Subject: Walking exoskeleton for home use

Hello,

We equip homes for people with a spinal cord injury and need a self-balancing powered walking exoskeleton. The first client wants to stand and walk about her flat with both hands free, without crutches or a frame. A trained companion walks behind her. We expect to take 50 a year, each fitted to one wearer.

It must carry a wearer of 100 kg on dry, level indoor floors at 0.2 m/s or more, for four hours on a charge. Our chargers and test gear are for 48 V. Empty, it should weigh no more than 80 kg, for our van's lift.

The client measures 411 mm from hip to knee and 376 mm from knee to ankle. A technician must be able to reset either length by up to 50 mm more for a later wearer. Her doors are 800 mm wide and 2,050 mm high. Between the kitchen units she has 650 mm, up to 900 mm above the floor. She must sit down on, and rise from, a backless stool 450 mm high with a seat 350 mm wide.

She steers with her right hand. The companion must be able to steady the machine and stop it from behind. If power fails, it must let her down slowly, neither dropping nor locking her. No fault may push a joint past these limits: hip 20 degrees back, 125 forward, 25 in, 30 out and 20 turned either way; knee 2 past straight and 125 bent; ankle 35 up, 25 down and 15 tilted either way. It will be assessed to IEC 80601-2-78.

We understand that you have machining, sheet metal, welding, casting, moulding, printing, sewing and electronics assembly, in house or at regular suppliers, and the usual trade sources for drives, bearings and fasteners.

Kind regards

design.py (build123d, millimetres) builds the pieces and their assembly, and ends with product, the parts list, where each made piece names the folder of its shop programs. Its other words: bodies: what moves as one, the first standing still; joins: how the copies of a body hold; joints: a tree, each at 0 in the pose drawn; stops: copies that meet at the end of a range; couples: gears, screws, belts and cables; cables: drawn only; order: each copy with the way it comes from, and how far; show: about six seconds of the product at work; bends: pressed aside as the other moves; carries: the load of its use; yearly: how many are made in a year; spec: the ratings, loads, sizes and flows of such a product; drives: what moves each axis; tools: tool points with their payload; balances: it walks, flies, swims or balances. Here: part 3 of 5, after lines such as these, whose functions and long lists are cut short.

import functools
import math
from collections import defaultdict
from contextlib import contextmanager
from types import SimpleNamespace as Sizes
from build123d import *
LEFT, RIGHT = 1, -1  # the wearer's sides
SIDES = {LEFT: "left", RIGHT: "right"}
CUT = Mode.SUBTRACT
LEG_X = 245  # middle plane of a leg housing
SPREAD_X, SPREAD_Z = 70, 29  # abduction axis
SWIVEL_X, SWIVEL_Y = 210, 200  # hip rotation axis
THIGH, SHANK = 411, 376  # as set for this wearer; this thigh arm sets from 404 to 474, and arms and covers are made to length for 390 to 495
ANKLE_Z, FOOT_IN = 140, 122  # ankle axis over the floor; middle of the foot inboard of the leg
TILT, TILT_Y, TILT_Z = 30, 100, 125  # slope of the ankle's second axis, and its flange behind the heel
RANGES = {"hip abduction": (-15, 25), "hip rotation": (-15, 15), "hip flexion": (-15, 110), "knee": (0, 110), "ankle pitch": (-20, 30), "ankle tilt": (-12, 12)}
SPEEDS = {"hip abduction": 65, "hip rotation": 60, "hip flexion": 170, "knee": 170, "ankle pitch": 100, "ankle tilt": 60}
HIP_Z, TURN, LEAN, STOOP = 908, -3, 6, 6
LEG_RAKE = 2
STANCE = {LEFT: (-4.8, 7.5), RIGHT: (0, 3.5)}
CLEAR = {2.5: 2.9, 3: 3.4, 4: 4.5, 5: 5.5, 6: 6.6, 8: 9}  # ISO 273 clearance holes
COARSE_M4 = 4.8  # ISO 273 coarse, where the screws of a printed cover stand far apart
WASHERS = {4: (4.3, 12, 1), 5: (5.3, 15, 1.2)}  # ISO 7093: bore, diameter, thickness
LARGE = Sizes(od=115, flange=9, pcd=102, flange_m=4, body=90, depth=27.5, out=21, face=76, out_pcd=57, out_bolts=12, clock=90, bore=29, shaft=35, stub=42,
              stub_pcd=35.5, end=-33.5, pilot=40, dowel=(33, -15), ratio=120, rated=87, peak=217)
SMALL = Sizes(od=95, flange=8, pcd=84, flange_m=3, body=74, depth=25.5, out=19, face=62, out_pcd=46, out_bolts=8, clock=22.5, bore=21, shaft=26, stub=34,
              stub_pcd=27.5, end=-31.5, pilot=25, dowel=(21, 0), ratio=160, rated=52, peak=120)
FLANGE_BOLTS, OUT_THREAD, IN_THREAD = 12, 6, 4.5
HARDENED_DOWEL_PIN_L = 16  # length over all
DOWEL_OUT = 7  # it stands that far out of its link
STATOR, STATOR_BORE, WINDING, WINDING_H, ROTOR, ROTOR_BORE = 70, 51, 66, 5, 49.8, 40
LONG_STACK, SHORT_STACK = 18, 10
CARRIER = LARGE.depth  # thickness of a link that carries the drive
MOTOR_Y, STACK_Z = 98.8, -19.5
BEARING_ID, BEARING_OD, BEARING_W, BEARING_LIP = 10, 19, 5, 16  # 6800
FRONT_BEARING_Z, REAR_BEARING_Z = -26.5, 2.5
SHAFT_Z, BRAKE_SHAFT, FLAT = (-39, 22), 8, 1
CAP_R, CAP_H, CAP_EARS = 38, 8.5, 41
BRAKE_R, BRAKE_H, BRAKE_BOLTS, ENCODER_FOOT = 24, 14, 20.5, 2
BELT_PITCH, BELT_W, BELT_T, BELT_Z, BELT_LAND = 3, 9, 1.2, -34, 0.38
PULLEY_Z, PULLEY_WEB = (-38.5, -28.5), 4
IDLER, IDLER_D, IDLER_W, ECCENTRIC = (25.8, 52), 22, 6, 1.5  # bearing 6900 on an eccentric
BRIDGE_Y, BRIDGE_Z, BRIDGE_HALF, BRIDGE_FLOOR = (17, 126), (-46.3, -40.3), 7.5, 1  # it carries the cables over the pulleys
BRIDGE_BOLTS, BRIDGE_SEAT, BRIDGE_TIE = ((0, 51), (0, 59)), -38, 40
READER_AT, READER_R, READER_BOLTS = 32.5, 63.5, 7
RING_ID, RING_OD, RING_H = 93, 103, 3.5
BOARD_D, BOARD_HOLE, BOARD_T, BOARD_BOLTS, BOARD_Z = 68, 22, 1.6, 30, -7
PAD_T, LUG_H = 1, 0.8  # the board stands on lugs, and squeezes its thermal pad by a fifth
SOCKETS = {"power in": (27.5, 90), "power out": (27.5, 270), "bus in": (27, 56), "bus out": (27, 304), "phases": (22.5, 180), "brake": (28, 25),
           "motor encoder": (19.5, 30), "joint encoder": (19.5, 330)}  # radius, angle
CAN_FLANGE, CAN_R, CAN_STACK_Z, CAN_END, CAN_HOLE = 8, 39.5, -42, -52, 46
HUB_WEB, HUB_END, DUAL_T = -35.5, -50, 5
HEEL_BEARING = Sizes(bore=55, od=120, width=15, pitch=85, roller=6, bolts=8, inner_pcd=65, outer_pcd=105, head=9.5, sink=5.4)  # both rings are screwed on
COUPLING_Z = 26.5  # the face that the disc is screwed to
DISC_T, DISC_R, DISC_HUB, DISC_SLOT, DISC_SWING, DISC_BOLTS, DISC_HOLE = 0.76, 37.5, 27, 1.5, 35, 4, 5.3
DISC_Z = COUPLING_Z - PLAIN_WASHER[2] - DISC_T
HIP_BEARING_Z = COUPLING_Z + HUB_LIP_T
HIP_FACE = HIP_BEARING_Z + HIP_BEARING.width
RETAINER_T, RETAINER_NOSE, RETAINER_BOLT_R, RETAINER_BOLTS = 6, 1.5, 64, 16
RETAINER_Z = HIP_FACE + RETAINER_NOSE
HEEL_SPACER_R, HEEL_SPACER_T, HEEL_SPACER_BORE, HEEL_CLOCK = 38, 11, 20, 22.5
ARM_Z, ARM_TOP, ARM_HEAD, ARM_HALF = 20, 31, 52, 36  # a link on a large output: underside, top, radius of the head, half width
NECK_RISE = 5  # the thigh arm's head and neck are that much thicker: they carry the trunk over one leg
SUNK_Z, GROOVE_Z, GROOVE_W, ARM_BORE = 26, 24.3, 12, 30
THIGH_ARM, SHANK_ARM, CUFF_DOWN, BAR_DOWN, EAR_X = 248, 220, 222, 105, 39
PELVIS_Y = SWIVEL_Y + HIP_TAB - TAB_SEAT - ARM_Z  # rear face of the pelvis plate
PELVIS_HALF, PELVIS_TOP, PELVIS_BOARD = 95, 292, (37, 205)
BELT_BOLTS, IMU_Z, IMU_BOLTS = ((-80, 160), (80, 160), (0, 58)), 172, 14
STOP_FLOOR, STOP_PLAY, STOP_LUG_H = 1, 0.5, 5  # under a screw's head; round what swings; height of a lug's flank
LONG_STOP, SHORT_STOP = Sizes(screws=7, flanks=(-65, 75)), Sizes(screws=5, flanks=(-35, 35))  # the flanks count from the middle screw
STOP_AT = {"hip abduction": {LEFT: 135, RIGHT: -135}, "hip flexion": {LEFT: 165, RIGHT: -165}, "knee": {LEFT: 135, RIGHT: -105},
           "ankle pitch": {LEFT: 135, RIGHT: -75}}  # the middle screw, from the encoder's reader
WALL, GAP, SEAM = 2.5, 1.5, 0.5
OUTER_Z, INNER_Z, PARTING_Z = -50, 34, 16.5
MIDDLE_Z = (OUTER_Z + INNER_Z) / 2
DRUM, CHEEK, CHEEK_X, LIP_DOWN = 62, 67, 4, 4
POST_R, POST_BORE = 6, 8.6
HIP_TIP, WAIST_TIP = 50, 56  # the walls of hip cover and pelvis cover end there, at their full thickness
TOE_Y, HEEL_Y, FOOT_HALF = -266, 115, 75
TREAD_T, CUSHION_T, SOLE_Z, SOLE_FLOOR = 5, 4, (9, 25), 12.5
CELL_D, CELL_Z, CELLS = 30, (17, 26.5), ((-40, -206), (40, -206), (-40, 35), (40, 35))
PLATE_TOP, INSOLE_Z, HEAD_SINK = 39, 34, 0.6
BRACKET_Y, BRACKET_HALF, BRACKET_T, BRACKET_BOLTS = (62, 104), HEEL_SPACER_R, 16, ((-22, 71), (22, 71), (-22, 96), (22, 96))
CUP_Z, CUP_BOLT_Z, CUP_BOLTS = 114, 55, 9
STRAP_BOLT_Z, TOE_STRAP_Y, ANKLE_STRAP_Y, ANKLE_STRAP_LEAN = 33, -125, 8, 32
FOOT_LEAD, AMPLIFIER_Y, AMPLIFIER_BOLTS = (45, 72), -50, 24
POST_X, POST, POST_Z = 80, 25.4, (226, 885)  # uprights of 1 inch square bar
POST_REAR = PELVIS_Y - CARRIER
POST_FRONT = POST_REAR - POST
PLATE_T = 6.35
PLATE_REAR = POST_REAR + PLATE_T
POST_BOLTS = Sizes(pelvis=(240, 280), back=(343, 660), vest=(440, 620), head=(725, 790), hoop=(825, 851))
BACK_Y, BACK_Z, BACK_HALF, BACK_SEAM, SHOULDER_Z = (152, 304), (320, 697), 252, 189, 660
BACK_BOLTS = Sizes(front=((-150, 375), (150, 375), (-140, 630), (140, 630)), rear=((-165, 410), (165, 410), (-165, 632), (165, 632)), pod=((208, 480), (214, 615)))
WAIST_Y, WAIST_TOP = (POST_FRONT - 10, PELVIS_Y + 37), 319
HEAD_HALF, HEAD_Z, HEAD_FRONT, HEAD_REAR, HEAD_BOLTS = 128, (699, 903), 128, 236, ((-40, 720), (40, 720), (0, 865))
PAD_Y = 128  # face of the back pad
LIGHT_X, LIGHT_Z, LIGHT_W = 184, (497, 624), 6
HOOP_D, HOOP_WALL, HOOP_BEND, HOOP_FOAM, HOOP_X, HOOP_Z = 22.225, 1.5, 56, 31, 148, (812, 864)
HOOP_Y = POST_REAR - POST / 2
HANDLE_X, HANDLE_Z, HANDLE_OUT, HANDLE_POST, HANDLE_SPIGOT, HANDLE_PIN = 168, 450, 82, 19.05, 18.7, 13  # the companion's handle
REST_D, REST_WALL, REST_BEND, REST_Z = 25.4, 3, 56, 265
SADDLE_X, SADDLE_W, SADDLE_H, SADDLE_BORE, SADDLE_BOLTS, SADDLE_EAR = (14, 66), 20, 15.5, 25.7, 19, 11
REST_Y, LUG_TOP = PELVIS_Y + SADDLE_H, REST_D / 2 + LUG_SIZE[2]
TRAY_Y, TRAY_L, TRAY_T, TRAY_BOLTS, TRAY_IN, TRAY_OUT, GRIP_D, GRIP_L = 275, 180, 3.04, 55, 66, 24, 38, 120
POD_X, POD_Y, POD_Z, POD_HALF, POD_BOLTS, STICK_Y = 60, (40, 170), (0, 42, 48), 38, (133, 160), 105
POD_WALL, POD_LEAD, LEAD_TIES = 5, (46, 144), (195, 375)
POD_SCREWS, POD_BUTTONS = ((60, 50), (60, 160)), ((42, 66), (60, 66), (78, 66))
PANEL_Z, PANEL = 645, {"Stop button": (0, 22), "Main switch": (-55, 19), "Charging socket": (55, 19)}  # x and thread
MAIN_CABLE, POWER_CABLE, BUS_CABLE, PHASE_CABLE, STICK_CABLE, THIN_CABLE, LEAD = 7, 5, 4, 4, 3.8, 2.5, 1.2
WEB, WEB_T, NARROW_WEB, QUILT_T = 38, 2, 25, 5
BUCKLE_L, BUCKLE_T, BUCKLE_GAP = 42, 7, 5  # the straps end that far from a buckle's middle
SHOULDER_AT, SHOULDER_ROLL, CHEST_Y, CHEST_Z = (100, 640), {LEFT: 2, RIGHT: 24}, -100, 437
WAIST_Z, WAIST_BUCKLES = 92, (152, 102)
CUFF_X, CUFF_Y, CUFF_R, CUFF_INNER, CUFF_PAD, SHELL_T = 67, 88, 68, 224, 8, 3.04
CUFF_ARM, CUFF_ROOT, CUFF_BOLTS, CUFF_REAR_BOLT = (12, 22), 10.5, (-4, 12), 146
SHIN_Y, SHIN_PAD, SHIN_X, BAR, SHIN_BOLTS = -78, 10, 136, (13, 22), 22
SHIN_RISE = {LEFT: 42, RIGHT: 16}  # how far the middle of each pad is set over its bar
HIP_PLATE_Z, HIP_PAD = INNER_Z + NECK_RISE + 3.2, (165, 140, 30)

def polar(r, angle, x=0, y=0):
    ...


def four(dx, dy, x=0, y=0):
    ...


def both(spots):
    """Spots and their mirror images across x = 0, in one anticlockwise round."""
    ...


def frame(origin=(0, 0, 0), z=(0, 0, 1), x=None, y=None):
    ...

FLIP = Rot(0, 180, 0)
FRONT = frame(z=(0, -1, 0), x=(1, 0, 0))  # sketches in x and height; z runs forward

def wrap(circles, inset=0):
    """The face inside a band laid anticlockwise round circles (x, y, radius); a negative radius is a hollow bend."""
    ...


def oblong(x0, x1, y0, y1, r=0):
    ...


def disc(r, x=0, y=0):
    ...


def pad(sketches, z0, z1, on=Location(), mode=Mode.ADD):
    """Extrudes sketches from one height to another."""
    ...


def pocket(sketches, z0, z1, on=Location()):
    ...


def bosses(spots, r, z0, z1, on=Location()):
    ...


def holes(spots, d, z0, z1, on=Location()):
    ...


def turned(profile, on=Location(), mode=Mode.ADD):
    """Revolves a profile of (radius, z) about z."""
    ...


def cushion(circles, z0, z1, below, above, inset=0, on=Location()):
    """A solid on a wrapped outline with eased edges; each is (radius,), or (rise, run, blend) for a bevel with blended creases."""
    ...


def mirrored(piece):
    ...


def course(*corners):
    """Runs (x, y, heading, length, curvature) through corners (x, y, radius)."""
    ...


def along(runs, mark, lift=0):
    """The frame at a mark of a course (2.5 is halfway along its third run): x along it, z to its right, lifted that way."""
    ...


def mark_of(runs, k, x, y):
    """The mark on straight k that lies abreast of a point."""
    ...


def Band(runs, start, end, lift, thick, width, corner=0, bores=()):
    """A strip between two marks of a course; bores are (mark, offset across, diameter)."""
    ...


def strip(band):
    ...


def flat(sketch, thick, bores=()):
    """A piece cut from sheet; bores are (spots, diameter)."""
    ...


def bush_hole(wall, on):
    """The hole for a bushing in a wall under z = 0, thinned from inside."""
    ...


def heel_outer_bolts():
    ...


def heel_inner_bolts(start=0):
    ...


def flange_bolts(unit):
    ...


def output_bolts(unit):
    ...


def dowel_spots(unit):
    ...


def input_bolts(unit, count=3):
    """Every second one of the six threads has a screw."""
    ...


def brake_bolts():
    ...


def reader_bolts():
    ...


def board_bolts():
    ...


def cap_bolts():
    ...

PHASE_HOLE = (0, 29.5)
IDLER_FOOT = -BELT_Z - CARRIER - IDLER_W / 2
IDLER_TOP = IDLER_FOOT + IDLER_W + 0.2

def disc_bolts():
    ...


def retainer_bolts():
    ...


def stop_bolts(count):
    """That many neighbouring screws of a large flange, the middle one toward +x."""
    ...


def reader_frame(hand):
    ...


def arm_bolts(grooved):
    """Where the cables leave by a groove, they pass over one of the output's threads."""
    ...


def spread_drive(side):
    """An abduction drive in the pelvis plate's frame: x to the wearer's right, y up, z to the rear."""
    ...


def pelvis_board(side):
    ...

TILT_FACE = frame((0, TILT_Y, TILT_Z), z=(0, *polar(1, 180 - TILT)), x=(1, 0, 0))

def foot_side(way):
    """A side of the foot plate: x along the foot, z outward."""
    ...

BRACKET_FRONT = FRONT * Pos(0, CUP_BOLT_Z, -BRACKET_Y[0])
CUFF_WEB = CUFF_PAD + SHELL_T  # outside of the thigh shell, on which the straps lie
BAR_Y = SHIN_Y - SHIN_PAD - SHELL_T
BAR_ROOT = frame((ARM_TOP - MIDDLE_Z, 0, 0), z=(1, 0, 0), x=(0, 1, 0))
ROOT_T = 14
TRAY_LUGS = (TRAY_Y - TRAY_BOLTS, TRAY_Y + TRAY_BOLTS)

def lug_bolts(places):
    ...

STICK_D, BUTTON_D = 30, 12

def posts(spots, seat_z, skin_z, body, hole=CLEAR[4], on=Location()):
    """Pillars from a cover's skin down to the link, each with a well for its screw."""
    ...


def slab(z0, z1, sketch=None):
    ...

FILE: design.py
@functools.cache
def waist_skin():
    """Body and shell of the pelvis cover, in the pelvis plate's frame."""
    outline = both([(SPREAD_X, SPREAD_Z, DRUM), (PELVIS_HALF + 89, 152, -80), (PELVIS_HALF - 7, WAIST_TOP - 16, 16)])

    def solid(inset):
        with BuildPart() as shape:
            add(cushion(outline, WAIST_Y[0] - PELVIS_Y, WAIST_Y[1] - PELVIS_Y, (8,), (10,), inset))
            for way in (-1, 1):  # what the hoods sweep
                pocket(wrap([(way * SPREAD_X, SPREAD_Z, ARM_HEAD + 7), *[(way * 200, -60, 40), (way * 150, 120, 40)][::way]], -inset), ARM_Z - 1 - inset, 50)
        return shape.part

    body = solid(0)
    with BuildPart() as shell:
        add(body - solid(WALL))
        pocket(oblong(-POST_X - POST / 2 - 1, POST_X + POST / 2 + 1, WAIST_TOP - 14, WAIST_TOP), POST_FRONT - PELVIS_Y - 1, PARTING_Z)  # uprights and cables
        pocket(oblong(-130, 130, REST_Z - REST_D / 2 - GAP, REST_Z + REST_D / 2 + GAP), 0, SADDLE_H + REST_D / 2 + GAP)  # armrests
    return body, shell.part


def make_pelvis_front_cover():
    body, shell = waist_skin()
    with BuildPart() as cover:
        add(shell & slab(-99, PARTING_Z - SEAM))
        bosses(BELT_BOLTS, POST_R, WAIST_Y[0] - PELVIS_Y, -CARRIER)
        holes(BELT_BOLTS, CLEAR[5], -99, 0)
    return cover.part


def make_pelvis_rear_cover():
    body, shell = waist_skin()
    with BuildPart() as cover:
        add(shell & slab(PARTING_Z, 99))
        holes(both([(SPREAD_X, SPREAD_Z)]), RING_OD + 12, PARTING_Z, ARM_Z)
        pocket([oblong(x - 60, x + 60, -99, SPREAD_Z + DRUM) for x in (-110, 110)], PARTING_Z, ARM_Z)  # it comes off past the abduction arms
        pocket([oblong(x0, x1, -99, 0) for x0, x1 in ((-99, -WAIST_TIP), (WAIST_TIP, 99))], PARTING_Z, WAIST_Y[1] - PELVIS_Y)
        posts(BELT_BOLTS[:2], 0, 99, body)
    return cover.part


BACK_PARTING = 235


@functools.cache
def back_skin():
    """Body and shell of the back housing: x to the wearer's right, y up, z to the rear."""
    outline = both([(165, BACK_Z[0] + 40, 40), (BACK_HALF - 105, 450, 88), (BACK_HALF - 20, SHOULDER_Z - 17, 20), (95, BACK_Z[1] - 220, 220)])
    body = cushion(outline, *BACK_Y, (13,), (18,))
    with BuildPart() as shell:
        add(body - cushion(outline, *BACK_Y, (13,), (18,), WALL))
        pocket(oblong(-POST_X - 20, POST_X + 20, BACK_Z[0] - 1, BACK_Z[0] + 5), POST_FRONT - 1, PELVIS_Y + 12)  # uprights and cables
        pocket([oblong(x - POST / 2 - 1, x + POST / 2 + 1, BACK_Z[1] - 9, BACK_Z[1] + 1) for x in (-POST_X, POST_X)], POST_FRONT - 1, BACK_PARTING)
    return body, shell.part


def back_middle():
    return oblong(-BACK_SEAM, BACK_SEAM, 0, 999)


LEAD_HOLE = (168, 345)
VEST_BOLTS = both([(POST_X, z) for z in POST_BOLTS.vest])


def make_back_front_cover():
    body, shell = back_skin()
    with BuildPart() as cover:
        add(shell & slab(0, BACK_PARTING - SEAM, back_middle()))
        posts(BACK_BOLTS.front, POST_REAR, BACK_Y[0], body, COARSE_M4)
        bosses(VEST_BOLTS, POST_R + 2, BACK_Y[0] + 1, POST_FRONT)
        holes(VEST_BOLTS, CLEAR[5], BACK_Y[0], POST_FRONT)
        bush_hole(WALL, Pos(*LEAD_HOLE, BACK_Y[0]) * FLIP)
        holes([(-LIGHT_X + 1, LIGHT_Z[0] + 10)], 5.5, BACK_Y[0], BACK_Y[0] + 2 * WALL)
    return cover.part


def make_back_rear_cover():
    body, shell = back_skin()
    with BuildPart() as cover:
        add(shell & slab(BACK_PARTING, 999, back_middle()))
        posts(BACK_BOLTS.rear, PLATE_REAR, BACK_Y[1], body, COARSE_M4)
        holes(both([(HANDLE_X, HANDLE_Z)]), HANDLE_POST + 1, BACK_PARTING, BACK_Y[1])
        for x, d in PANEL.values():
            holes([(x, PANEL_Z)], d + 0.3, BACK_Y[1] - WALL, BACK_Y[1])
        pocket([oblong(-130, 130, y - 2, y + 2, 1.9) for y in range(520, 600, 12)], BACK_Y[1] - WALL, BACK_Y[1])  # vents
    return cover.part


@functools.cache
def make_right_back_side():
    body, shell = back_skin()
    with BuildPart() as cover:
        add(shell & slab(0, 999, oblong(BACK_SEAM + 0.6, 999, 0, 999)))
        pad(oblong(BACK_SEAM + 0.6, BACK_HALF - 12, LIGHT_Z[1] - 20, LIGHT_Z[1] - 2), BACK_Y[0] + 1, BACK_Y[0] + 6)
        pocket(oblong(BACK_SEAM, BACK_HALF - 15, LIGHT_Z[1] - 15, LIGHT_Z[1] - 7), BACK_Y[0], BACK_Y[0] + 3.5)  # step under the shoulder
        posts(BACK_BOLTS.pod, PLATE_REAR, BACK_Y[1], body)
    return cover.part


def make_left_back_side():
    return mirrored(make_right_back_side())


def make_head_cover():
    outline = [(x, y, 18) for x, y in four(HEAD_HALF - 19, (HEAD_Z[1] - HEAD_Z[0]) / 2 - 19, y=sum(HEAD_Z) / 2)]
    body = cushion(outline, POST_FRONT, HEAD_REAR, (), (12,))
    with BuildPart() as cover:
        add(body - cushion(outline, POST_FRONT - 9, HEAD_REAR, (), (12,), WALL))
        pocket([oblong(x - POST / 2 - 1, x + POST / 2 + 1, HEAD_Z[0], HEAD_Z[0] + 9) for x in (-POST_X, POST_X)], POST_FRONT, POST_REAR + 6)
        pocket(oblong(-HEAD_HALF, HEAD_HALF, HOOP_Z[0] - 1, HOOP_Z[1] + 1), POST_FRONT, HOOP_Y + 16)
        posts(HEAD_BOLTS, POST_FRONT, HEAD_REAR, body)
    return cover.part


POD_OUTLINE = [(POD_X + POD_HALF - 16, POD_Y[1] - 16, 16), (POD_X - POD_HALF + 16, POD_Y[1] - 16, 16), (POD_X - 8, POD_Y[0] + 26, 26),
               (POD_X + 8, POD_Y[0] + 26, 26)]
WING_Z = (LUG_TOP, LUG_TOP + 11)


def make_pod_base():
    bottom, rim, _ = POD_Z
    body = cushion(POD_OUTLINE, bottom, rim, (14,), ())
    with BuildPart() as pod:
        add(body)
        add(cushion([(x, y, 6) for x, y in four(25, 17.5, 11, sum(POD_BOLTS) / 2)], *WING_Z, (), (3,)))  # wing on the armrest
        add(cushion(POD_OUTLINE, bottom, rim + 9, (14,), (), POD_WALL), mode=CUT)
        holes(lug_bolts(POD_BOLTS), CLEAR[4], *WING_Z)
        add([pad(disc(4.5, *spot), bottom, rim, mode=Mode.PRIVATE) & body for spot in POD_SCREWS])
        holes(POD_SCREWS, 2.3, rim - 12, rim)
        bush_hole(POD_WALL, Pos(*POD_LEAD, bottom) * FLIP)
    return pod.part


def make_pod_lid():
    _, rim, top = POD_Z
    with BuildPart() as lid:
        add(cushion(POD_OUTLINE, rim, top, (), (4,)))
        pocket(wrap(POD_OUTLINE, 4), rim, top - WALL)
        bosses(POD_SCREWS, 4.5, rim, top - 1)
        holes(POD_SCREWS, 3.2, rim, top)
        holes(POD_SCREWS, 6.2, top - 3, top)
        holes([(POD_X, STICK_Y)], STICK_D + 0.3, rim, top)
        holes(POD_BUTTONS, BUTTON_D + 0.3, rim, top)
    return lid.part


# Moulded foam pads: each has a flat back on z = 0

def foam_pad(outline, thick, edge):
    with BuildPart() as foam:
        extrude(wrap(outline), thick, dir=(0, 0, 1), taper=2)
        fillet(foam.faces().sort_by(Axis.Z)[-1].edges(), edge)
    return foam.part


def make_head_pad():
    return foam_pad([(x, y, 24) for x, y in four(HEAD_HALF - 24, (HEAD_Z[1] - HEAD_Z[0]) / 2 - 24, y=sum(HEAD_Z) / 2)], POST_FRONT - PLATE_T - HEAD_FRONT, 20)


BACK_PAD = both([(115, BACK_Z[0] + 42, 36), (149, 420, 30), (159, 618, 20), (144, 678, -22), (102, BACK_Z[1] - 20, 20)])
ANCHOR_H = BACK_Y[0] - PAD_Y - WEB_T


def make_back_pad():
    with BuildPart() as foam:
        add(foam_pad(BACK_PAD, ANCHOR_H, 12))
        for spot in VEST_BOLTS:
            turned([(0, 0), (20, 0), (21, ANCHOR_H), (0, ANCHOR_H)], Pos(spot), CUT)
    return foam.part


def make_lumbar_pad():
    return foam_pad([(x, y, 30) for x, y in four(38, 90, y=190)], WAIST_Y[0] - QUILT_T - PAD_Y, 24)


def make_hip_pad():
    high, long, thick = HIP_PAD
    return foam_pad([(high / 2 - 50, 0, 50), (-5, long / 2 - 55, 55), (48 - high / 2, 8, 48), (48 - high / 2, -8, 48), (-5, 55 - long / 2, 55)], thick, 28)


def make_arm_pad():
    half = (TRAY_IN + TRAY_OUT) / 2 - 4
    return foam_pad([(x, y, 24) for x, y in four(half - 24, TRAY_L / 2 - 24)], 23, 16)


# Harness. Courses run anticlockwise round the wearer, so that layers are lifted outward; only the shoulder's runs clockwise, and its lift is negative.

CUFF_OUTER = (CUFF_X, CUFF_Y, CUFF_R), (CUFF_X, -CUFF_Y, 62)
CUFF = course((CUFF_X + 120, CUFF_Y), *CUFF_OUTER, (CUFF_INNER, -CUFF_Y, 30), (CUFF_INNER, CUFF_Y, 66), *CUFF_OUTER, (150, -CUFF_Y))
SHIN = course((SHIN_X - 68, -24), (SHIN_X - 68, SHIN_Y, 24), (SHIN_X + 68, SHIN_Y, 24), (SHIN_X + 68, -24))
SHIN_WEB = course((6, SHIN_Y + 6), (45, SHIN_Y - SHELL_T, 60), (SHIN_X + 68, SHIN_Y - SHELL_T, 24 + SHELL_T), (SHIN_X + 68, -32))
WAIST = course((70, -112), (157, -42, 60), (157, WAIST_Y[0] - QUILT_T, 66), (-157, WAIST_Y[0] - QUILT_T, 66), (-157, -119, 120), (61.3, -119, 110), (157, -42))
SHOULDER = course((PAD_Y, -222), (PAD_Y, -165, 16), (CHEST_Y + QUILT_T, -322, 45), (CHEST_Y + QUILT_T, -50, 85), (PAD_Y, -50, 16), (PAD_Y, 8))
TETHER = {LEFT: course((-18, -45), (48, -45, 50), (146, -275)), RIGHT: course((-18, -45), (50, -45, 60), (138, -22))}
ARM_LOOP = course((0, -50), (50, -50, 28), (50, 50, 28), (-50, 50, 28), (-50, -50, 28), (0, -50))
ARM_TAILS = {LEFT: (6.9, 82), RIGHT: (7.7, 192)}
CUP = course((44, 14), (44, BRACKET_Y[0] - 3.04, 28), (-44, BRACKET_Y[0] - 3.04, 28), (-44, 14))
TOE = course((FOOT_HALF, -8), (FOOT_HALF, 18, 10), (38, 58, 25), (-38, 58, 25), (-FOOT_HALF, 18, 10), (-FOOT_HALF, -8))
INSTEP = course((FOOT_HALF, -12), (FOOT_HALF, 138, 48), (-47, 138, 48), (-47, 47, 14), (-FOOT_HALF, 23, 8), (-FOOT_HALF, -12))
ANCHOR = course((-14, ANCHOR_H), (-14, 0, 4), (14, 0, 4), (14, ANCHOR_H))
TRAY = course((-TRAY_OUT, 46), (-TRAY_OUT, 0, 4), (TRAY_IN, 0))
CUFF_BUCKLE = 176
CUFF_SCREWS = [*(mark_of(CUFF, 10, CUFF_X, y) for y in CUFF_BOLTS), mark_of(CUFF, 8, CUFF_REAR_BOLT, CUFF_Y)]
WAIST_BUCKLE = mark_of(WAIST, 0, 113, -77)
BANDS = {
    "Thigh shell": Band(CUFF, 6.3, 11.5, CUFF_PAD, SHELL_T, 104, 8, [(mark, 0, CLEAR[5]) for mark in CUFF_SCREWS]),
    "Thigh liner": Band(CUFF, 7.2, 9.95, 0, CUFF_PAD, 124),
    "Thigh pad": Band(CUFF, mark_of(CUFF, 2, CUFF_X, -10), 5.45, 0, CUFF_PAD, 150),
    "Thigh tongue": Band(CUFF, 5.5, 7.15, CUFF_PAD - QUILT_T, QUILT_T, 48),
    "Thigh strap": Band(CUFF, mark_of(CUFF, 2, CUFF_X, -23), mark_of(CUFF, 4, CUFF_BUCKLE - BUCKLE_GAP, -CUFF_Y), CUFF_WEB, WEB_T, WEB),
    "Thigh buckle strap": Band(CUFF, mark_of(CUFF, 4, CUFF_BUCKLE + BUCKLE_GAP, -CUFF_Y), 7.5, CUFF_WEB, WEB_T, WEB),
    "Thigh buckle flap": Band(CUFF, 4.25, 4.99, CUFF_PAD, WEB_T, 92, 22),
    "Thigh strap tail": Band(course((-40, -76), (20, -CUFF_Y, 120), (CUFF_BUCKLE - BUCKLE_L / 2 - 1, -CUFF_Y)), 0, 3, CUFF_WEB + WEB_T, WEB_T, WEB),
    "Thigh strap keeper": Band(course((-70, -80), (-24, -CUFF_Y, 30), (24, -CUFF_Y, 30), (70, -80)), 0, 5, CUFF_WEB + 2 * WEB_T, WEB_T, 16),
    "Shin pad": Band(SHIN, 0, 5, 0, SHIN_PAD, 178, 16),
    "Shin strap": Band(SHIN_WEB, 0, 5, SHIN_PAD, WEB_T, WEB),
    "Belt": Band(WAIST, mark_of(WAIST, 0, 119, -72), mark_of(WAIST, 10, 107, -82), 0, QUILT_T, 166, 0,
                 [(mark_of(WAIST, 4, x, 0), z - WAIST_Z, CLEAR[5]) for x, z in BELT_BOLTS]),
    "Belt strap": Band(WAIST, 8.6, mark_of(WAIST, 10, 109, -80), QUILT_T, WEB_T, WEB),
    "Belt buckle strap": Band(WAIST, mark_of(WAIST, 0, 117, -74), 2.3, QUILT_T, WEB_T, WEB),
    "Belt tail": Band(course((0, -119), (61.3, -119, 110), (109.1, -80.54, 20), (184, -80.54)), 0, 5, QUILT_T, WEB_T, WEB),
    "Vest anchor": Band(ANCHOR, 0, 5, -WEB_T, WEB_T, NARROW_WEB, 0, [(2.5, 0, CLEAR[5])]),
    "Shoulder strap": Band(SHOULDER, 0, 9, -QUILT_T, QUILT_T, 52),

    "Left arm tether": Band(TETHER[LEFT], 0, 3, -WEB_T, WEB_T, NARROW_WEB),
    "Right arm tether": Band(TETHER[RIGHT], 0, 3, -WEB_T, WEB_T, NARROW_WEB),
    "Left arm guard": Band(TETHER[LEFT], 2.2, 2.8, -WEB_T - 12, 12, 90, 24),
    "Right arm guard": Band(TETHER[RIGHT], 0.62, 2.52, -WEB_T - 12, 12, 90, 12),
    "Arm strap": Band(ARM_LOOP, 0.25, 8.75, 0, WEB_T, WEB),
    "Heel cup": Band(CUP, 0, 5, 0, 3.04, 132, 12, [(mark_of(CUP, 2, x, 0), CUP_BOLT_Z - CUP_Z, CLEAR[4]) for x in (-CUP_BOLTS, CUP_BOLTS)]),
    "Heel pad": Band(CUP, 0, 5, -6, 6, 112, 12),
    "Inner toe strap": Band(TOE, 0, 4.38, 0, WEB_T, NARROW_WEB, 0, [(mark_of(TOE, 0, 0, 0), 0, CLEAR[4])]),
    "Outer toe strap": Band(TOE, 4.55, 9, 0, WEB_T, NARROW_WEB, 0, [(mark_of(TOE, 8, 0, 0), 0, CLEAR[4])]),
    "Toe strap tail": Band(course((-20, 60), (-52, 60, 25), (-86, 44, 25), (-128, 58)), 0, 5, 0, WEB_T, NARROW_WEB),
    "Inner ankle strap": Band(INSTEP, 0, 0.66, 0, WEB_T, WEB, 0, [(mark_of(INSTEP, 0, 0, 0), 0, CLEAR[4])]),
    "Outer ankle strap": Band(INSTEP, 0.76, 9, 0, WEB_T, WEB, 0, [(mark_of(INSTEP, 8, 0, 0), 0, CLEAR[4])]),
    "Instep pad": Band(INSTEP, 0.95, 4.1, -8, 8, 72),
    "Arm tray": Band(TRAY, 0, 3, 0, TRAY_T, TRAY_L, 14, [(mark_of(TRAY, 2, x, 0), y - TRAY_Y, CLEAR[4]) for x, y in lug_bolts(TRAY_LUGS)]),
}


def make_thigh_shell():
    return strip(BANDS["Thigh shell"])


def make_thigh_liner():
    return strip(BANDS["Thigh liner"])


def make_thigh_pad():
    return strip(BANDS["Thigh pad"])


def make_thigh_tongue():
    return strip(BANDS["Thigh tongue"])


def make_thigh_strap():
    return strip(BANDS["Thigh strap"])


def make_thigh_buckle_strap():
    return strip(BANDS["Thigh buckle strap"])


def make_thigh_buckle_flap():
    return strip(BANDS["Thigh buckle flap"])


def make_thigh_strap_tail():
    return strip(BANDS["Thigh strap tail"])


def make_thigh_strap_keeper():
    return strip(BANDS["Thigh strap keeper"])


def make_shin_pad():
    return strip(BANDS["Shin pad"])


def make_shin_strap():
    return strip(BANDS["Shin strap"])


def make_belt():
    return strip(BANDS["Belt"])


def make_belt_strap():
    return strip(BANDS["Belt strap"])


def make_belt_buckle_strap():
    return strip(BANDS["Belt buckle strap"])


def make_belt_tail():
    return strip(BANDS["Belt tail"])


def make_vest_anchor():
    return strip(BANDS["Vest anchor"])


def make_shoulder_strap():
    return strip(BANDS["Shoulder strap"])


def make_left_arm_tether():
    return strip(BANDS["Left arm tether"])


def make_right_arm_tether():
    return strip(BANDS["Right arm tether"])


def make_left_arm_guard():
    return strip(BANDS["Left arm guard"])


def make_right_arm_guard():
    return strip(BANDS["Right arm guard"])


def make_arm_strap():
    return strip(BANDS["Arm strap"])


def make_heel_cup():
    return strip(BANDS["Heel cup"])


def make_heel_pad():
    return strip(BANDS["Heel pad"])


def make_inner_toe_strap():
    return strip(BANDS["Inner toe strap"])


def make_outer_toe_strap():
    return strip(BANDS["Outer toe strap"])


def make_toe_strap_tail():
    return strip(BANDS["Toe strap tail"])


def make_inner_ankle_strap():
    return strip(BANDS["Inner ankle strap"])


def make_outer_ankle_strap():
    return strip(BANDS["Outer ankle strap"])


def make_instep_pad():
    return strip(BANDS["Instep pad"])


def make_arm_tray():
    return strip(BANDS["Arm tray"])


def make_shin_shell():
    """It has a pair of holes for each height on the bar."""
    return flat(oblong(-44, 44, -78, 87, 22), SHELL_T, [(both([(SHIN_BOLTS, -rise) for rise in SHIN_RISE.values()]), CLEAR[5])])


CHEST = (-200, 52, 124)  # right end, buckle, left end


def make_chest_strap():
    return flat(oblong(CHEST[0], CHEST[1] - BUCKLE_GAP, -NARROW_WEB / 2, NARROW_WEB / 2), WEB_T)


def make_chest_buckle_strap():
    return flat(oblong(CHEST[1] + BUCKLE_GAP, CHEST[2], -NARROW_WEB / 2, NARROW_WEB / 2), WEB_T)


def make_arm_strap_tail():
    return flat(oblong(-12, 200, -WEB / 2, WEB / 2), WEB_T)


def make_vest_back():
    return flat(wrap(BACK_PAD, 14), WEB_T, [(VEST_BOLTS, 8)])  # a key reaches the anchors' screws


def buckle(web):
    """The straps run in under z = 0, where a bar clamps each against the frame."""
    half, wide, slot = BUCKLE_L / 2, web / 2 + 4, web / 2 + 0.3
    with BuildPart() as clasp:
        pad(oblong(-half, half, -wide, wide, 4), 0, BUCKLE_T - 2)
        pad([oblong(x - 4, x + 4, -wide, wide) for x in (-11, 11)], -WEB_T - 0.8, 0)
        pocket(oblong(-half, half, -slot, slot), -WEB_T, 0)
        pocket([oblong(x0, x1, -slot, slot, 1) for x0, x1 in ((3 - half, -14), (-8, -2), (14, half - 3))], 0, BUCKLE_T)
        pad(oblong(0, 13, 4 - web / 2, web / 2 - 4, 2), BUCKLE_T - 2, BUCKLE_T)  # latch
    return clasp.part


def make_wide_buckle():
    return buckle(WEB)


def make_narrow_buckle():
    return buckle(NARROW_WEB)


def make_wide_pull_tab():
    return flat(oblong(4, 38, -9, 9), WEB_T)


def make_narrow_pull_tab():
    return flat(oblong(4, 34, -7, 7), WEB_T)



def joint_axes(side):
    """A point and a direction for each axis of a straight leg, from the pelvis down."""
    x, ankle = side * LEG_X, -THIGH - SHANK
    return [((side * SPREAD_X, PELVIS_Y, SPREAD_Z), (0, -side, 0)), ((side * SWIVEL_X, SWIVEL_Y, 0), (0, 0, side)), ((x, 0, 0), (-1, 0, 0)),
            ((x, 0, -THIGH), (1, 0, 0)),
            ((x, 0, ankle), (-1, 0, 0)), ((x - side * FOOT_IN, TILT_Y, ankle - ANKLE_Z + TILT_Z), (0, *polar(1, -TILT)))]


TRUNK = Pos(0, 0, HIP_Z) * Rot(0, 0, TURN) * Rot(0, -LEAN, 0) * Rot(STOOP, 0, 0)


def link_frames(side, angles):
    frames = [TRUNK]
    for (point, way), angle in zip(joint_axes(side), angles):
        frames.append(frames[-1] * Location(point, way, angle) * Pos(-Vector(point)))
    return frames


def under_ankle(side):
    return Pos(side * (LEG_X - FOOT_IN), 0, -THIGH - SHANK - ANKLE_Z)


def standing(side):
    knee, pitch, tilt = 25, 10, 0
    for _ in range(80):
        angles = (*STANCE[side], STOOP - LEG_RAKE + knee * SHANK / (THIGH + SHANK), knee, pitch, tilt)
        sole = Plane(link_frames(side, angles)[-1] * under_ankle(side))
        knee, pitch, tilt = knee - 0.3 * sole.origin.Z, pitch + 0.7 * math.degrees(sole.y_dir.Z), tilt + math.degrees(sole.x_dir.Z)
    return angles


ANGLES = {side: standing(side) for side in SIDES}
LINKS = ("abduction link", "hip", "thigh", "shank", "ankle", "foot")
BACK = TRUNK * frame(z=(0, 1, 0), y=(0, 0, 1))  # x to the wearer's right, y up, z to the rear
PELVIS = BACK * Pos(0, 0, PELVIS_Y)


# Putting it together: every copy has its place, its body and its step

PLACES, BODIES = defaultdict(list), defaultdict(list, trunk=[])
JOINS, JOINTS, STOPS, COUPLES, DRIVES, CABLES, ORDER = [], [], [], [], [], [], []
STEPS = [ORDER]
MEETING = defaultdict(list)  # the two copies that meet at a joint's stops
UP, DOWN = (0, 0, 1), (0, 0, -1)


def point(on, spot=(0, 0, 0)):
    return (on * Pos(spot)).position


def way_of(on, way=UP):
    return point(on, way) - on.position


def place(piece, at, body):
    PLACES[piece].append(at)
    BODIES[body].append(f"{piece}-{len(PLACES[piece])}")
    return BODIES[body][-1]


def step(copies, on=None, way=UP, travel=60):
    STEPS[-1].append({"put": copies, "from": way_of(on, way), "travel": travel} if on else {"put": copies})


def fit(piece, at, body, way=UP, travel=60, **joins):
    """One copy that comes from a way in its own frame, with the copies that it is pressed, glued or sewn to."""
    copy = place(piece, at, body)
    if isinstance(way, str):
        STEPS[-1].append({"put": [copy], "in_place": way})
    else:
        step([copy], at if way else None, way, travel)
    JOINS.extend([copy, other, kind] for kind, others in joins.items() for other in ([others] if isinstance(others, str) else others))
    return copy


def screws(size, on, spots, z, body, way=UP, well=0):
    """Screws whose heads bear at height z and look that way, at the bottom of a well that deep."""
    seats = [on * Pos(*spot, z) * (Location() if way == UP else FLIP) for spot in spots]
    step([place(size, at, body) for at in seats], on, way, int(size.rpartition("x")[2]) + well + 4)


def with_washers(size, on, spots, z, body, way=UP):
    """Screws with wide washers, which bear on webbing or plastic at height z."""
    washer, d = ("Small washer", 4) if " M4" in size else ("Large washer", 5)
    step([place(washer, on * Pos(*spot, z) * (Location() if way == UP else FLIP), body) for spot in spots], on, way, 15)
    screws(size, on, spots, z + way[2] * WASHERS[d][2], body, way)


def dowels(unit, on, link, body):
    """Pressed into a link's face at z = 0, before it goes onto its output."""
    pins = [place("Dowel", on * Pos(*spot, HARDENED_DOWEL_PIN_L - DOWEL_OUT) * Rot(180, 0, 0), body) for spot in dowel_spots(unit)]
    step(pins, on, DOWN, HARDENED_DOWEL_PIN_L)
    JOINS.extend([pin, link, "press"] for pin in pins)


@contextmanager
def aside(name, on, way=UP, travel=60):
    """What is fitted inside is built as a group, which then comes from that way."""
    STEPS.append([])
    yield
    ORDER.append({"group": name, "steps": STEPS.pop()})
    step(["@" + name], on, way, travel)


def cable(d, finish, *stretches):
    """A cable through stretches of (body, frame, corners), bent to three diameters at each corner."""
    corners = [(body, point(on, spot)) for body, on, spots in stretches for spot in spots]
    ways = [(b[1] - a[1]).normalized() for a, b in zip(corners, corners[1:])]
    through = [[*corners[0], ways[0]]]
    for (body, corner), before, after in zip(corners[1:], ways, ways[1:]):
        back = max(3.02 * d * math.tan(math.radians(before.get_angle(after)) / 2), 1)
        through += [[body, corner - before * back, before], [body, corner + after * back, after]]
    CABLES.append({"d": d, "finish": finish, "through": through + [[*corners[-1], ways[-1]]]})


def socket(name, rise=0):
    return (*polar(*SOCKETS[name]), BOARD_T + rise)


def through_board(name, top):
    """Corners in a large drive board's frame: up through its middle from height top of the link, and down into a socket."""
    x, y = polar(-5, SOCKETS[name][1])
    return [(x, y, BOARD_Z - LUG_H - top), (x, y, 24), socket(name, 24 - BOARD_T), socket(name)]


AXES = {f"{name} {joint}": (point(link, at), way_of(link, way)) for side, name in SIDES.items()
        for joint, link, (at, way) in zip(RANGES, link_frames(side, ANGLES[side]), joint_axes(side))}


def rotor_joint(joint, rotor, parent, on):
    JOINTS.append({"name": rotor, "type": "hinge", "on": parent, "moves": rotor, "at": on.position, "axis": AXES[joint][1]})


def reducer(size, unit, joint, parent, child, on, output, start=Location()):
    """The three parts of a strain wave unit go in together. With the flexspline held, the output turns with the input at the ratio plus one."""
    parts = [place(f"{size} reducer housing", on * start, parent), place(f"{size} reducer output", output, child),
             place(f"{size} reducer input", on, joint + " input")]
    step(parts, on)
    rotor_joint(joint, joint + " input", parent, on)
    COUPLES.append({"follows": joint + " input", "drive": joint, "ratio": unit.ratio + 1, "between": [parts[2], parts[1]], "unit": True})
    return parts[1]


def drive(joint, unit, motor, brake):
    DRIVES.append({"joint": joint, "by": motor, "rated": unit.rated, "peak": unit.peak, "speed": SPEEDS[joint.partition(" ")[2]], "brake": brake})


def large_stop(joint, flange, body):
    """The stop ring of a large drive, and the screws of the flange, through it and beside it."""
    name, _, kind = joint.partition(" ")
    piece, stop = (f"{name.capitalize()} stop ring", LONG_STOP) if kind in ("hip flexion", "knee") else ("Short stop ring", SHORT_STOP)
    on = flange * Rot(0, 0, STOP_AT[kind][LEFT if name == SIDES[LEFT] else RIGHT])
    MEETING[joint].append(fit(piece, on, body, travel=25))
    screws("Screw M4x16", on, stop_bolts(stop.screws), LARGE.flange + STOP_FLOOR, body)
    screws("Screw M4x16", on * Rot(0, 0, 180), stop_bolts(FLANGE_BOLTS - stop.screws), LARGE.flange, body)


def large_drive(joint, parent, child, link, on, output, hand, board, via):
    """Motor, brake, belt, reducer, stop, encoders and board in a link; returns the frame of the board."""
    motor, spinning, turning = on * Pos(0, MOTOR_Y), joint + " motor", joint + " input"

    def bearing(z):
        rings = [place("Bearing outer ring", motor * Pos(0, 0, z), parent), place("Bearing inner ring", motor * Pos(0, 0, z), spinning)]
        step(rings, on)
        return rings

    front = bearing(FRONT_BEARING_Z)
    core = fit("Long stator", motor * Pos(0, 0, STACK_Z), parent, glue=link)
    with aside(joint + " rotor", on):
        shaft = fit("Motor shaft", motor, spinning, None, press=front[1])
        rotor = fit("Long rotor", motor * Pos(0, 0, STACK_Z), spinning, DOWN, glue=shaft)
    rear = bearing(REAR_BEARING_Z)
    fit("Motor cap", motor, parent, press=rear[0])
    JOINS.extend([[front[0], link, "press"], [rear[1], shaft, "press"]])
    screws("Screw M3x16", motor, cap_bolts(), CAP_H, parent)
    step([place("Brake body", motor * Pos(0, 0, CAP_H), parent), place("Brake disc", motor * Pos(0, 0, CAP_H), spinning)], on)
    fit("Encoder magnet", motor * Pos(0, 0, SHAFT_Z[1]), spinning, glue=shaft)
    fit("Motor encoder", motor * Pos(0, 0, CAP_H + BRAKE_H), parent)
    screws("Screw M3x20", motor, brake_bolts(), CAP_H + BRAKE_H + ENCODER_FOOT, parent)
    flange = reducer("Large", LARGE, joint, parent, child, on, output, reader_frame(hand))
    large_stop(joint, on * reader_frame(hand), parent)
    fit("Cable liner", output, child, travel=70, press=flange)
    fit("Joint encoder reader", on * reader_frame(hand), parent)
    screws("Screw M2.5x10", on * reader_frame(hand), reader_bolts(), 4, parent)
    wheel = fit("Input pulley", on, turning, DOWN, 20)
    screws("Button screw M3x8", on, input_bolts(LARGE), LARGE.end - PULLEY_WEB, turning, DOWN)
    pinion = fit("Motor pulley", motor * Pos(0, 0, BELT_Z), spinning, DOWN, 20)
    fit("Set screw", motor * Pos(0, BEARING_ID / 2 - FLAT + 12, BELT_Z) * Rot(-90, 0, 0), spinning, travel=24)
    belt = fit("Timing belt", on * Pos(0, 0, BELT_Z) * (Location() if hand > 0 else FLIP), parent, "wound")
    idler = on * Pos(hand * IDLER[0], IDLER[1], -CARRIER) * FLIP
    with aside(joint + " tensioner", idler, (-hand, 0, 0), 25):
        eccentric = fit("Tensioner eccentric", idler, parent, None)
        fit("Idler bearing", idler * Pos(0, 0, IDLER_FOOT), parent, press=eccentric)
    screws("Button screw M4x16", idler, [(0, ECCENTRIC)], IDLER_TOP, parent)
    bridge = fit("Cable bridge", on, parent, DOWN, 25)
    screws("Screw M3x16", on, BRIDGE_BOLTS, BRIDGE_SEAT, parent, DOWN)
    fit("Bridge tie", on * frame((0, BRIDGE_TIE, BRIDGE_Z[1]), z=(0, 1, 0), y=DOWN), parent, "tied", tie=bridge)
    fit("Thermal pad", board, parent, travel=35)
    board = board * Pos(0, 0, LUG_H)
    fit("Drive board", board, parent, travel=35)
    screws("Button screw M3x8", board, board_bolts(), BOARD_T, parent)
    rotor_joint(joint, spinning, parent, motor)
    COUPLES.append({"follows": spinning, "drive": turning, "between": [pinion, wheel], "belt": belt})
    drive(joint, LARGE, [core, rotor], True)
    reader = [(READER_R + 3.5, 0, 13), (READER_R + 13, 0, 15)]
    for name, d, top, start in (("phases", PHASE_CABLE, 21, [(parent, motor, [(*PHASE_HOLE, STACK_Z + LONG_STACK + WINDING_H), (*PHASE_HOLE, 21)])]),
                                ("brake", THIN_CABLE, 18, [(parent, motor, [(*polar(r, 90 - 20 * hand), 18) for r in (BRAKE_R, BRAKE_R + 12)])]),
                                ("motor encoder", THIN_CABLE, 26.5, [(parent, motor, [(0, 15, 26.5)])]),
                                ("joint encoder", THIN_CABLE, 15,
                                 [(parent, on * reader_frame(hand), reader), (parent, motor, [(-hand * 33, 0, 15), (-hand * 18, 33, 15)])])):
        cable(d, "black plastic", *start, (parent, on, [(*spot, top) for spot in via]), (parent, board, through_board(name, top)))
    return board


def small_drive(joint, parent, child, holder, stop, on, output):
    """Reducer, motor, stop, encoders and board on their ring, and the spacer on the output; returns the frame of the board."""
    spinning, reader = joint + " input", on * Pos(0, 0, CAN_END) * FLIP
    fit(holder, on, parent, None)
    flange = reducer("Small", SMALL, joint, parent, child, on, output)
    with aside(joint + " rotor", on, DOWN, 30):
        hub = fit("Rotor hub", on, spinning, None)
        rotor = fit("Short rotor", on * Pos(0, 0, CAN_STACK_Z), spinning, glue=hub)
    screws("Screw M3x8", on, input_bolts(SMALL), HUB_WEB, spinning, DOWN)
    with aside(joint + " stator", on, DOWN):
        can = fit("Motor can", on, parent, None)
        core = fit("Short stator", on * Pos(0, 0, CAN_STACK_Z), parent, glue=can)
    MEETING[joint].append(fit(stop, on, parent))
    screws("Screw M3x35", on, flange_bolts(SMALL), SMALL.flange + STOP_FLOOR, parent)
    sleeve = fit("Cable sleeve", output, child, travel=80, glue=flange)
    fit("Dual encoder rotor ring", on, spinning, DOWN, 15, glue=hub)
    fit("Dual encoder output ring", output, child, DOWN, 15, glue=sleeve)
    fit("Dual encoder reader", reader, parent, travel=15)
    board = reader * Pos(0, 0, DUAL_T)
    fit("Drive board", board, parent, travel=15)
    screws("Button screw M3x10", board, board_bolts(), BOARD_T, parent)
    with aside(joint + " spacer", output, travel=45):
        spacer = fit("Coupling spacer", output, child, None)
        dowels(SMALL, output * Pos(0, 0, SMALL.out), spacer, child)
    MEETING[joint].append(spacer)
    drive(joint, SMALL, [core, rotor], False)
    for y, colour in ((-1.4, "red"), (0, "yellow"), (1.4, "blue")):
        x, top = socket("phases")[0], BOARD_T + 13
        cable(LEAD, f"{colour} plastic", (parent, board,
                                          [(-BOARD_BOLTS, y, CAN_END - DUAL_T - CAN_STACK_Z + WINDING_H), (-BOARD_BOLTS, y, top), (x, y, top), (x, y, BOARD_T)]))
    cable(THIN_CABLE, "black plastic", (parent, board, [(*polar(-7, 30), -1), (*polar(-7, 30), 18), socket("motor encoder", 18 - BOARD_T), socket("motor encoder")]))
    return board


def coupling(size, output, body):
    """The disc, screwed from behind to what turns in a bearing; washers leave it room to flex."""
    step([place("Plain washer", output * Pos(*spot, DISC_Z + DISC_T), body) for spot in disc_bolts()], output, DOWN, 10)
    fit("Coupling disc", output * Pos(0, 0, DISC_Z), body, DOWN, 10)
    screws(size, output, disc_bolts(), DISC_Z, body, DOWN)


def hip_bearing(joint, parent, child, on, output):
    """The disc is tightened on the output last, through the hub, where the bearing has centred it."""
    with aside(joint + " hub", output, travel=40):
        fit("Hip bearing hub", output, child, None)
        coupling("Screw M5x10", output, child)
    seated = Pos(0, 0, HIP_BEARING_Z)
    step([place("Hip bearing outer ring", on * seated, parent), place("Hip bearing inner ring", output * seated, child)], on, travel=25)
    fit("Hip bearing retainer", on, parent, travel=15)
    screws("Screw M4x12", on, retainer_bolts(), RETAINER_Z + RETAINER_T, parent)
    screws("Screw M4x12", output, output_bolts(SMALL), DISC_Z + DISC_T, child, well=HIP_FACE - COUPLING_Z)


def heel_bearing(joint, parent, child, on, output):
    """The disc is tightened on the output last, through the inner ring."""
    seated = Pos(0, 0, COUPLING_Z)
    with aside(joint + " bearing", output, travel=25):
        step([place("Heel bearing outer ring", on * seated, parent), place("Heel bearing inner ring", output * seated, child)])
        coupling("Screw M5x8", output, child)
    screws("Screw M5x20", on * seated, heel_outer_bolts(), HEEL_BEARING.width - HEEL_BEARING.sink, parent)
    screws("Screw M4x12", output, output_bolts(SMALL), DISC_Z + DISC_T, child, well=HEEL_BEARING.width)
    fit("Heel spacer", output * seated * Pos(0, 0, HEEL_BEARING.width), child, travel=15)


def on_output(joint, piece, at, body, grooved=True):
    """A link, with its dowels and encoder ring, screwed to a large output."""
    with aside(f"{body} arm", at, travel=40):
        arm = fit(piece, at, body, None)
        dowels(LARGE, at * Pos(0, 0, LARGE.out), arm, body)
        fit("Joint encoder ring", at, body, DOWN, 15, glue=arm)
    screws("Screw M4x10", at, arm_bolts(grooved), SUNK_Z, body, well=ARM_TOP + NECK_RISE - SUNK_Z)
    MEETING[joint].append(arm)


def buckle_on(size, at, body):
    clasp = place(f"{size} buckle", at, body)
    step([clasp, place(f"{size} pull tab", at * Pos(0, 0, BUCKLE_T), body)], at, travel=15)
    return clasp


def inboard(side, origin, y=(0, 1, 0)):
    """A frame whose x runs toward the middle of the wearer."""
    return Plane(origin, (-side, 0, 0), Vector(-side, 0, 0).cross(Vector(y))).location


def thigh_cuff(body, cuff):
    fit("Cuff arm", cuff, body, (1, 0, 0), 40)
    screws("Screw M6x20", cuff * BAR_ROOT, both([(EAR_X, 0)]), CUFF_ROOT, body)
    shell = fit("Thigh shell", cuff, body, (1, 0, 0), 20)
    for mark in CUFF_SCREWS:
        screws("Button screw M5x12", cuff * along(CUFF, mark, CUFF_PAD), [(0, 0)], 0, body, DOWN, well=40)
    fit("Thigh liner", cuff, body, (0, -1, 0), 30, glue=shell)
    fit("Thigh tongue", cuff, body, "wound", glue=shell)
    front = fit("Thigh pad", cuff, body, "wound", glue=shell)
    fit("Thigh buckle flap", cuff, body, (0, -1, 0), 20, glue=front)
    clasp = buckle_on("Wide", cuff * along(CUFF, mark_of(CUFF, 4, CUFF_BUCKLE, 0), CUFF_WEB + WEB_T), body)
    strap = fit("Thigh strap", cuff, body, "threaded", glue=shell, clamp=clasp)
    fit("Thigh buckle strap", cuff, body, "threaded", glue=shell, clamp=clasp)
    tail = fit("Thigh strap tail", cuff, body, (0, -1, 0), 20, sew=strap)
    fit("Thigh strap keeper", cuff * frame((94, 0, 0), z=(1, 0, 0), y=(0, 1, 0)), body, (0, -1, 0), 20, sew=tail)


def shin_guard(side, body, shank):
    def at(rise):
        return shank * inboard(side, (side * LEG_X, 0, rise - THIGH - BAR_DOWN))

    face = shank * Pos(side * (LEG_X - SHIN_X), BAR_Y + SHELL_T, -THIGH - BAR_DOWN) * FRONT
    fit("Shin bar", at(0), body, (1, 0, 0), 70)
    screws("Screw M6x25", at(0) * BAR_ROOT, both([(EAR_X, 0)]), ROOT_T, body)
    shell = fit("Shin shell", face * Pos(0, SHIN_RISE[side]), body, DOWN, 20)
    screws("Button screw M5x10", face, both([(SHIN_BOLTS, 0)]), 0, body, DOWN)
    fit("Shin pad", at(SHIN_RISE[side]), body, (0, 1, 0), 12, glue=shell)
    for way in (-1, 1):
        fit("Shin strap", at(way * (BAR[1] + WEB + 4) / 2), body, "wound", glue=shell)

def foot_parts(side, body, foot):
    with aside(body, foot * TILT_FACE, travel=30):
        fit("Sole plate", foot, body, None)
        sole = BODIES[body][-1]
        step([place("Load cell", foot * Pos(*spot, CELL_Z[0]), body) for spot in CELLS], foot, travel=25)
        fit("Load cell amplifier", foot * Pos(0, AMPLIFIER_Y, SOLE_FLOOR), body, travel=20)
        screws("Button screw M3x6", foot, both([(AMPLIFIER_BOLTS, AMPLIFIER_Y)]), SOLE_FLOOR + 3, body)
        layer = fit("Sole cushion", foot * Pos(0, 0, TREAD_T), body, DOWN, 10, glue=sole)
        fit("Tread", foot, body, DOWN, 10, glue=layer)
        with aside(body + " plate", foot, travel=20):
            fit("Foot plate", foot, body, None)
            fit("Heel bracket", foot, body)
            screws("Screw M6x20", foot, BRACKET_BOLTS, CELL_Z[1], body, DOWN)
        screws("Sunk screw M5x12", foot, CELLS, INSOLE_Z - HEAD_SINK, body)
    screws("Screw M5x35", foot * TILT_FACE, heel_inner_bolts(HEEL_CLOCK), BRACKET_T, body)
    cup = fit("Heel cup", foot * Pos(0, 0, CUP_Z), body, (0, -1, 0), 30)
    screws("Button screw M4x10", foot * BRACKET_FRONT, both([(CUP_BOLTS, 0)]), SHELL_T, body)
    fit("Heel pad", foot * Pos(0, 0, CUP_Z + 17), body, (0, -1, 0), 30, glue=cup)
    toe = foot * inboard(side, (0, TOE_STRAP_Y, STRAP_BOLT_Z), UP)
    instep = foot * inboard(side, (0, ANKLE_STRAP_Y, STRAP_BOLT_Z), (0, *polar(1, 90 + ANKLE_STRAP_LEAN)))
    straps = {}
    for name, size, at, runs, mark in (("toe", "Narrow", toe, TOE, 4.465), ("ankle", "Wide", instep, INSTEP, 0.71)):
        clasp = buckle_on(size, at * along(runs, mark, WEB_T) * Rot(0, 0, 180), body)
        fit(f"Inner {name} strap", at, body, "threaded", clamp=clasp)
        straps[name] = fit(f"Outer {name} strap", at, body, "threaded", clamp=clasp)
    for way in (-1, 1):
        with_washers("Button screw M4x8", foot * foot_side(way), [(TOE_STRAP_Y, 0), (ANKLE_STRAP_Y, 0)], WEB_T, body)
    fit("Instep pad", instep, body, "wound", glue=straps["ankle"])
    fit("Toe strap tail", toe, body, (0, 1, 0), 15, sew=straps["toe"])
    for x, y in CELLS:
        cable(2, "black plastic", (body, foot, [(x, y - math.copysign(CELL_D / 2, y), 20), (x, y - math.copysign(CELL_D / 2 + 12, y), 20),
                                                (x / 3, AMPLIFIER_Y + math.copysign(30, y), 19), (x / 3, AMPLIFIER_Y + math.copysign(20, y), 19)]))


def side_drive(side, z, y):
    """The frame of a large drive on a sideways axis at height z: z runs inboard."""
    return frame((side * (LEG_X + MIDDLE_Z), 0, z), z=(-side, 0, 0), y=y)


def abduction_drive(side, plate):
    name, link = SIDES[side], link_frames(side, ANGLES[side])[1]
    arm = link * frame((side * SPREAD_X, PELVIS_Y, SPREAD_Z), z=(0, 1, 0), x=(side, 0, 0))
    on = PELVIS * spread_drive(side)
    return on, arm, large_drive(f"{name} hip abduction", "trunk", f"{name} abduction link", plate, on, arm, -side, PELVIS * pelvis_board(side), [])
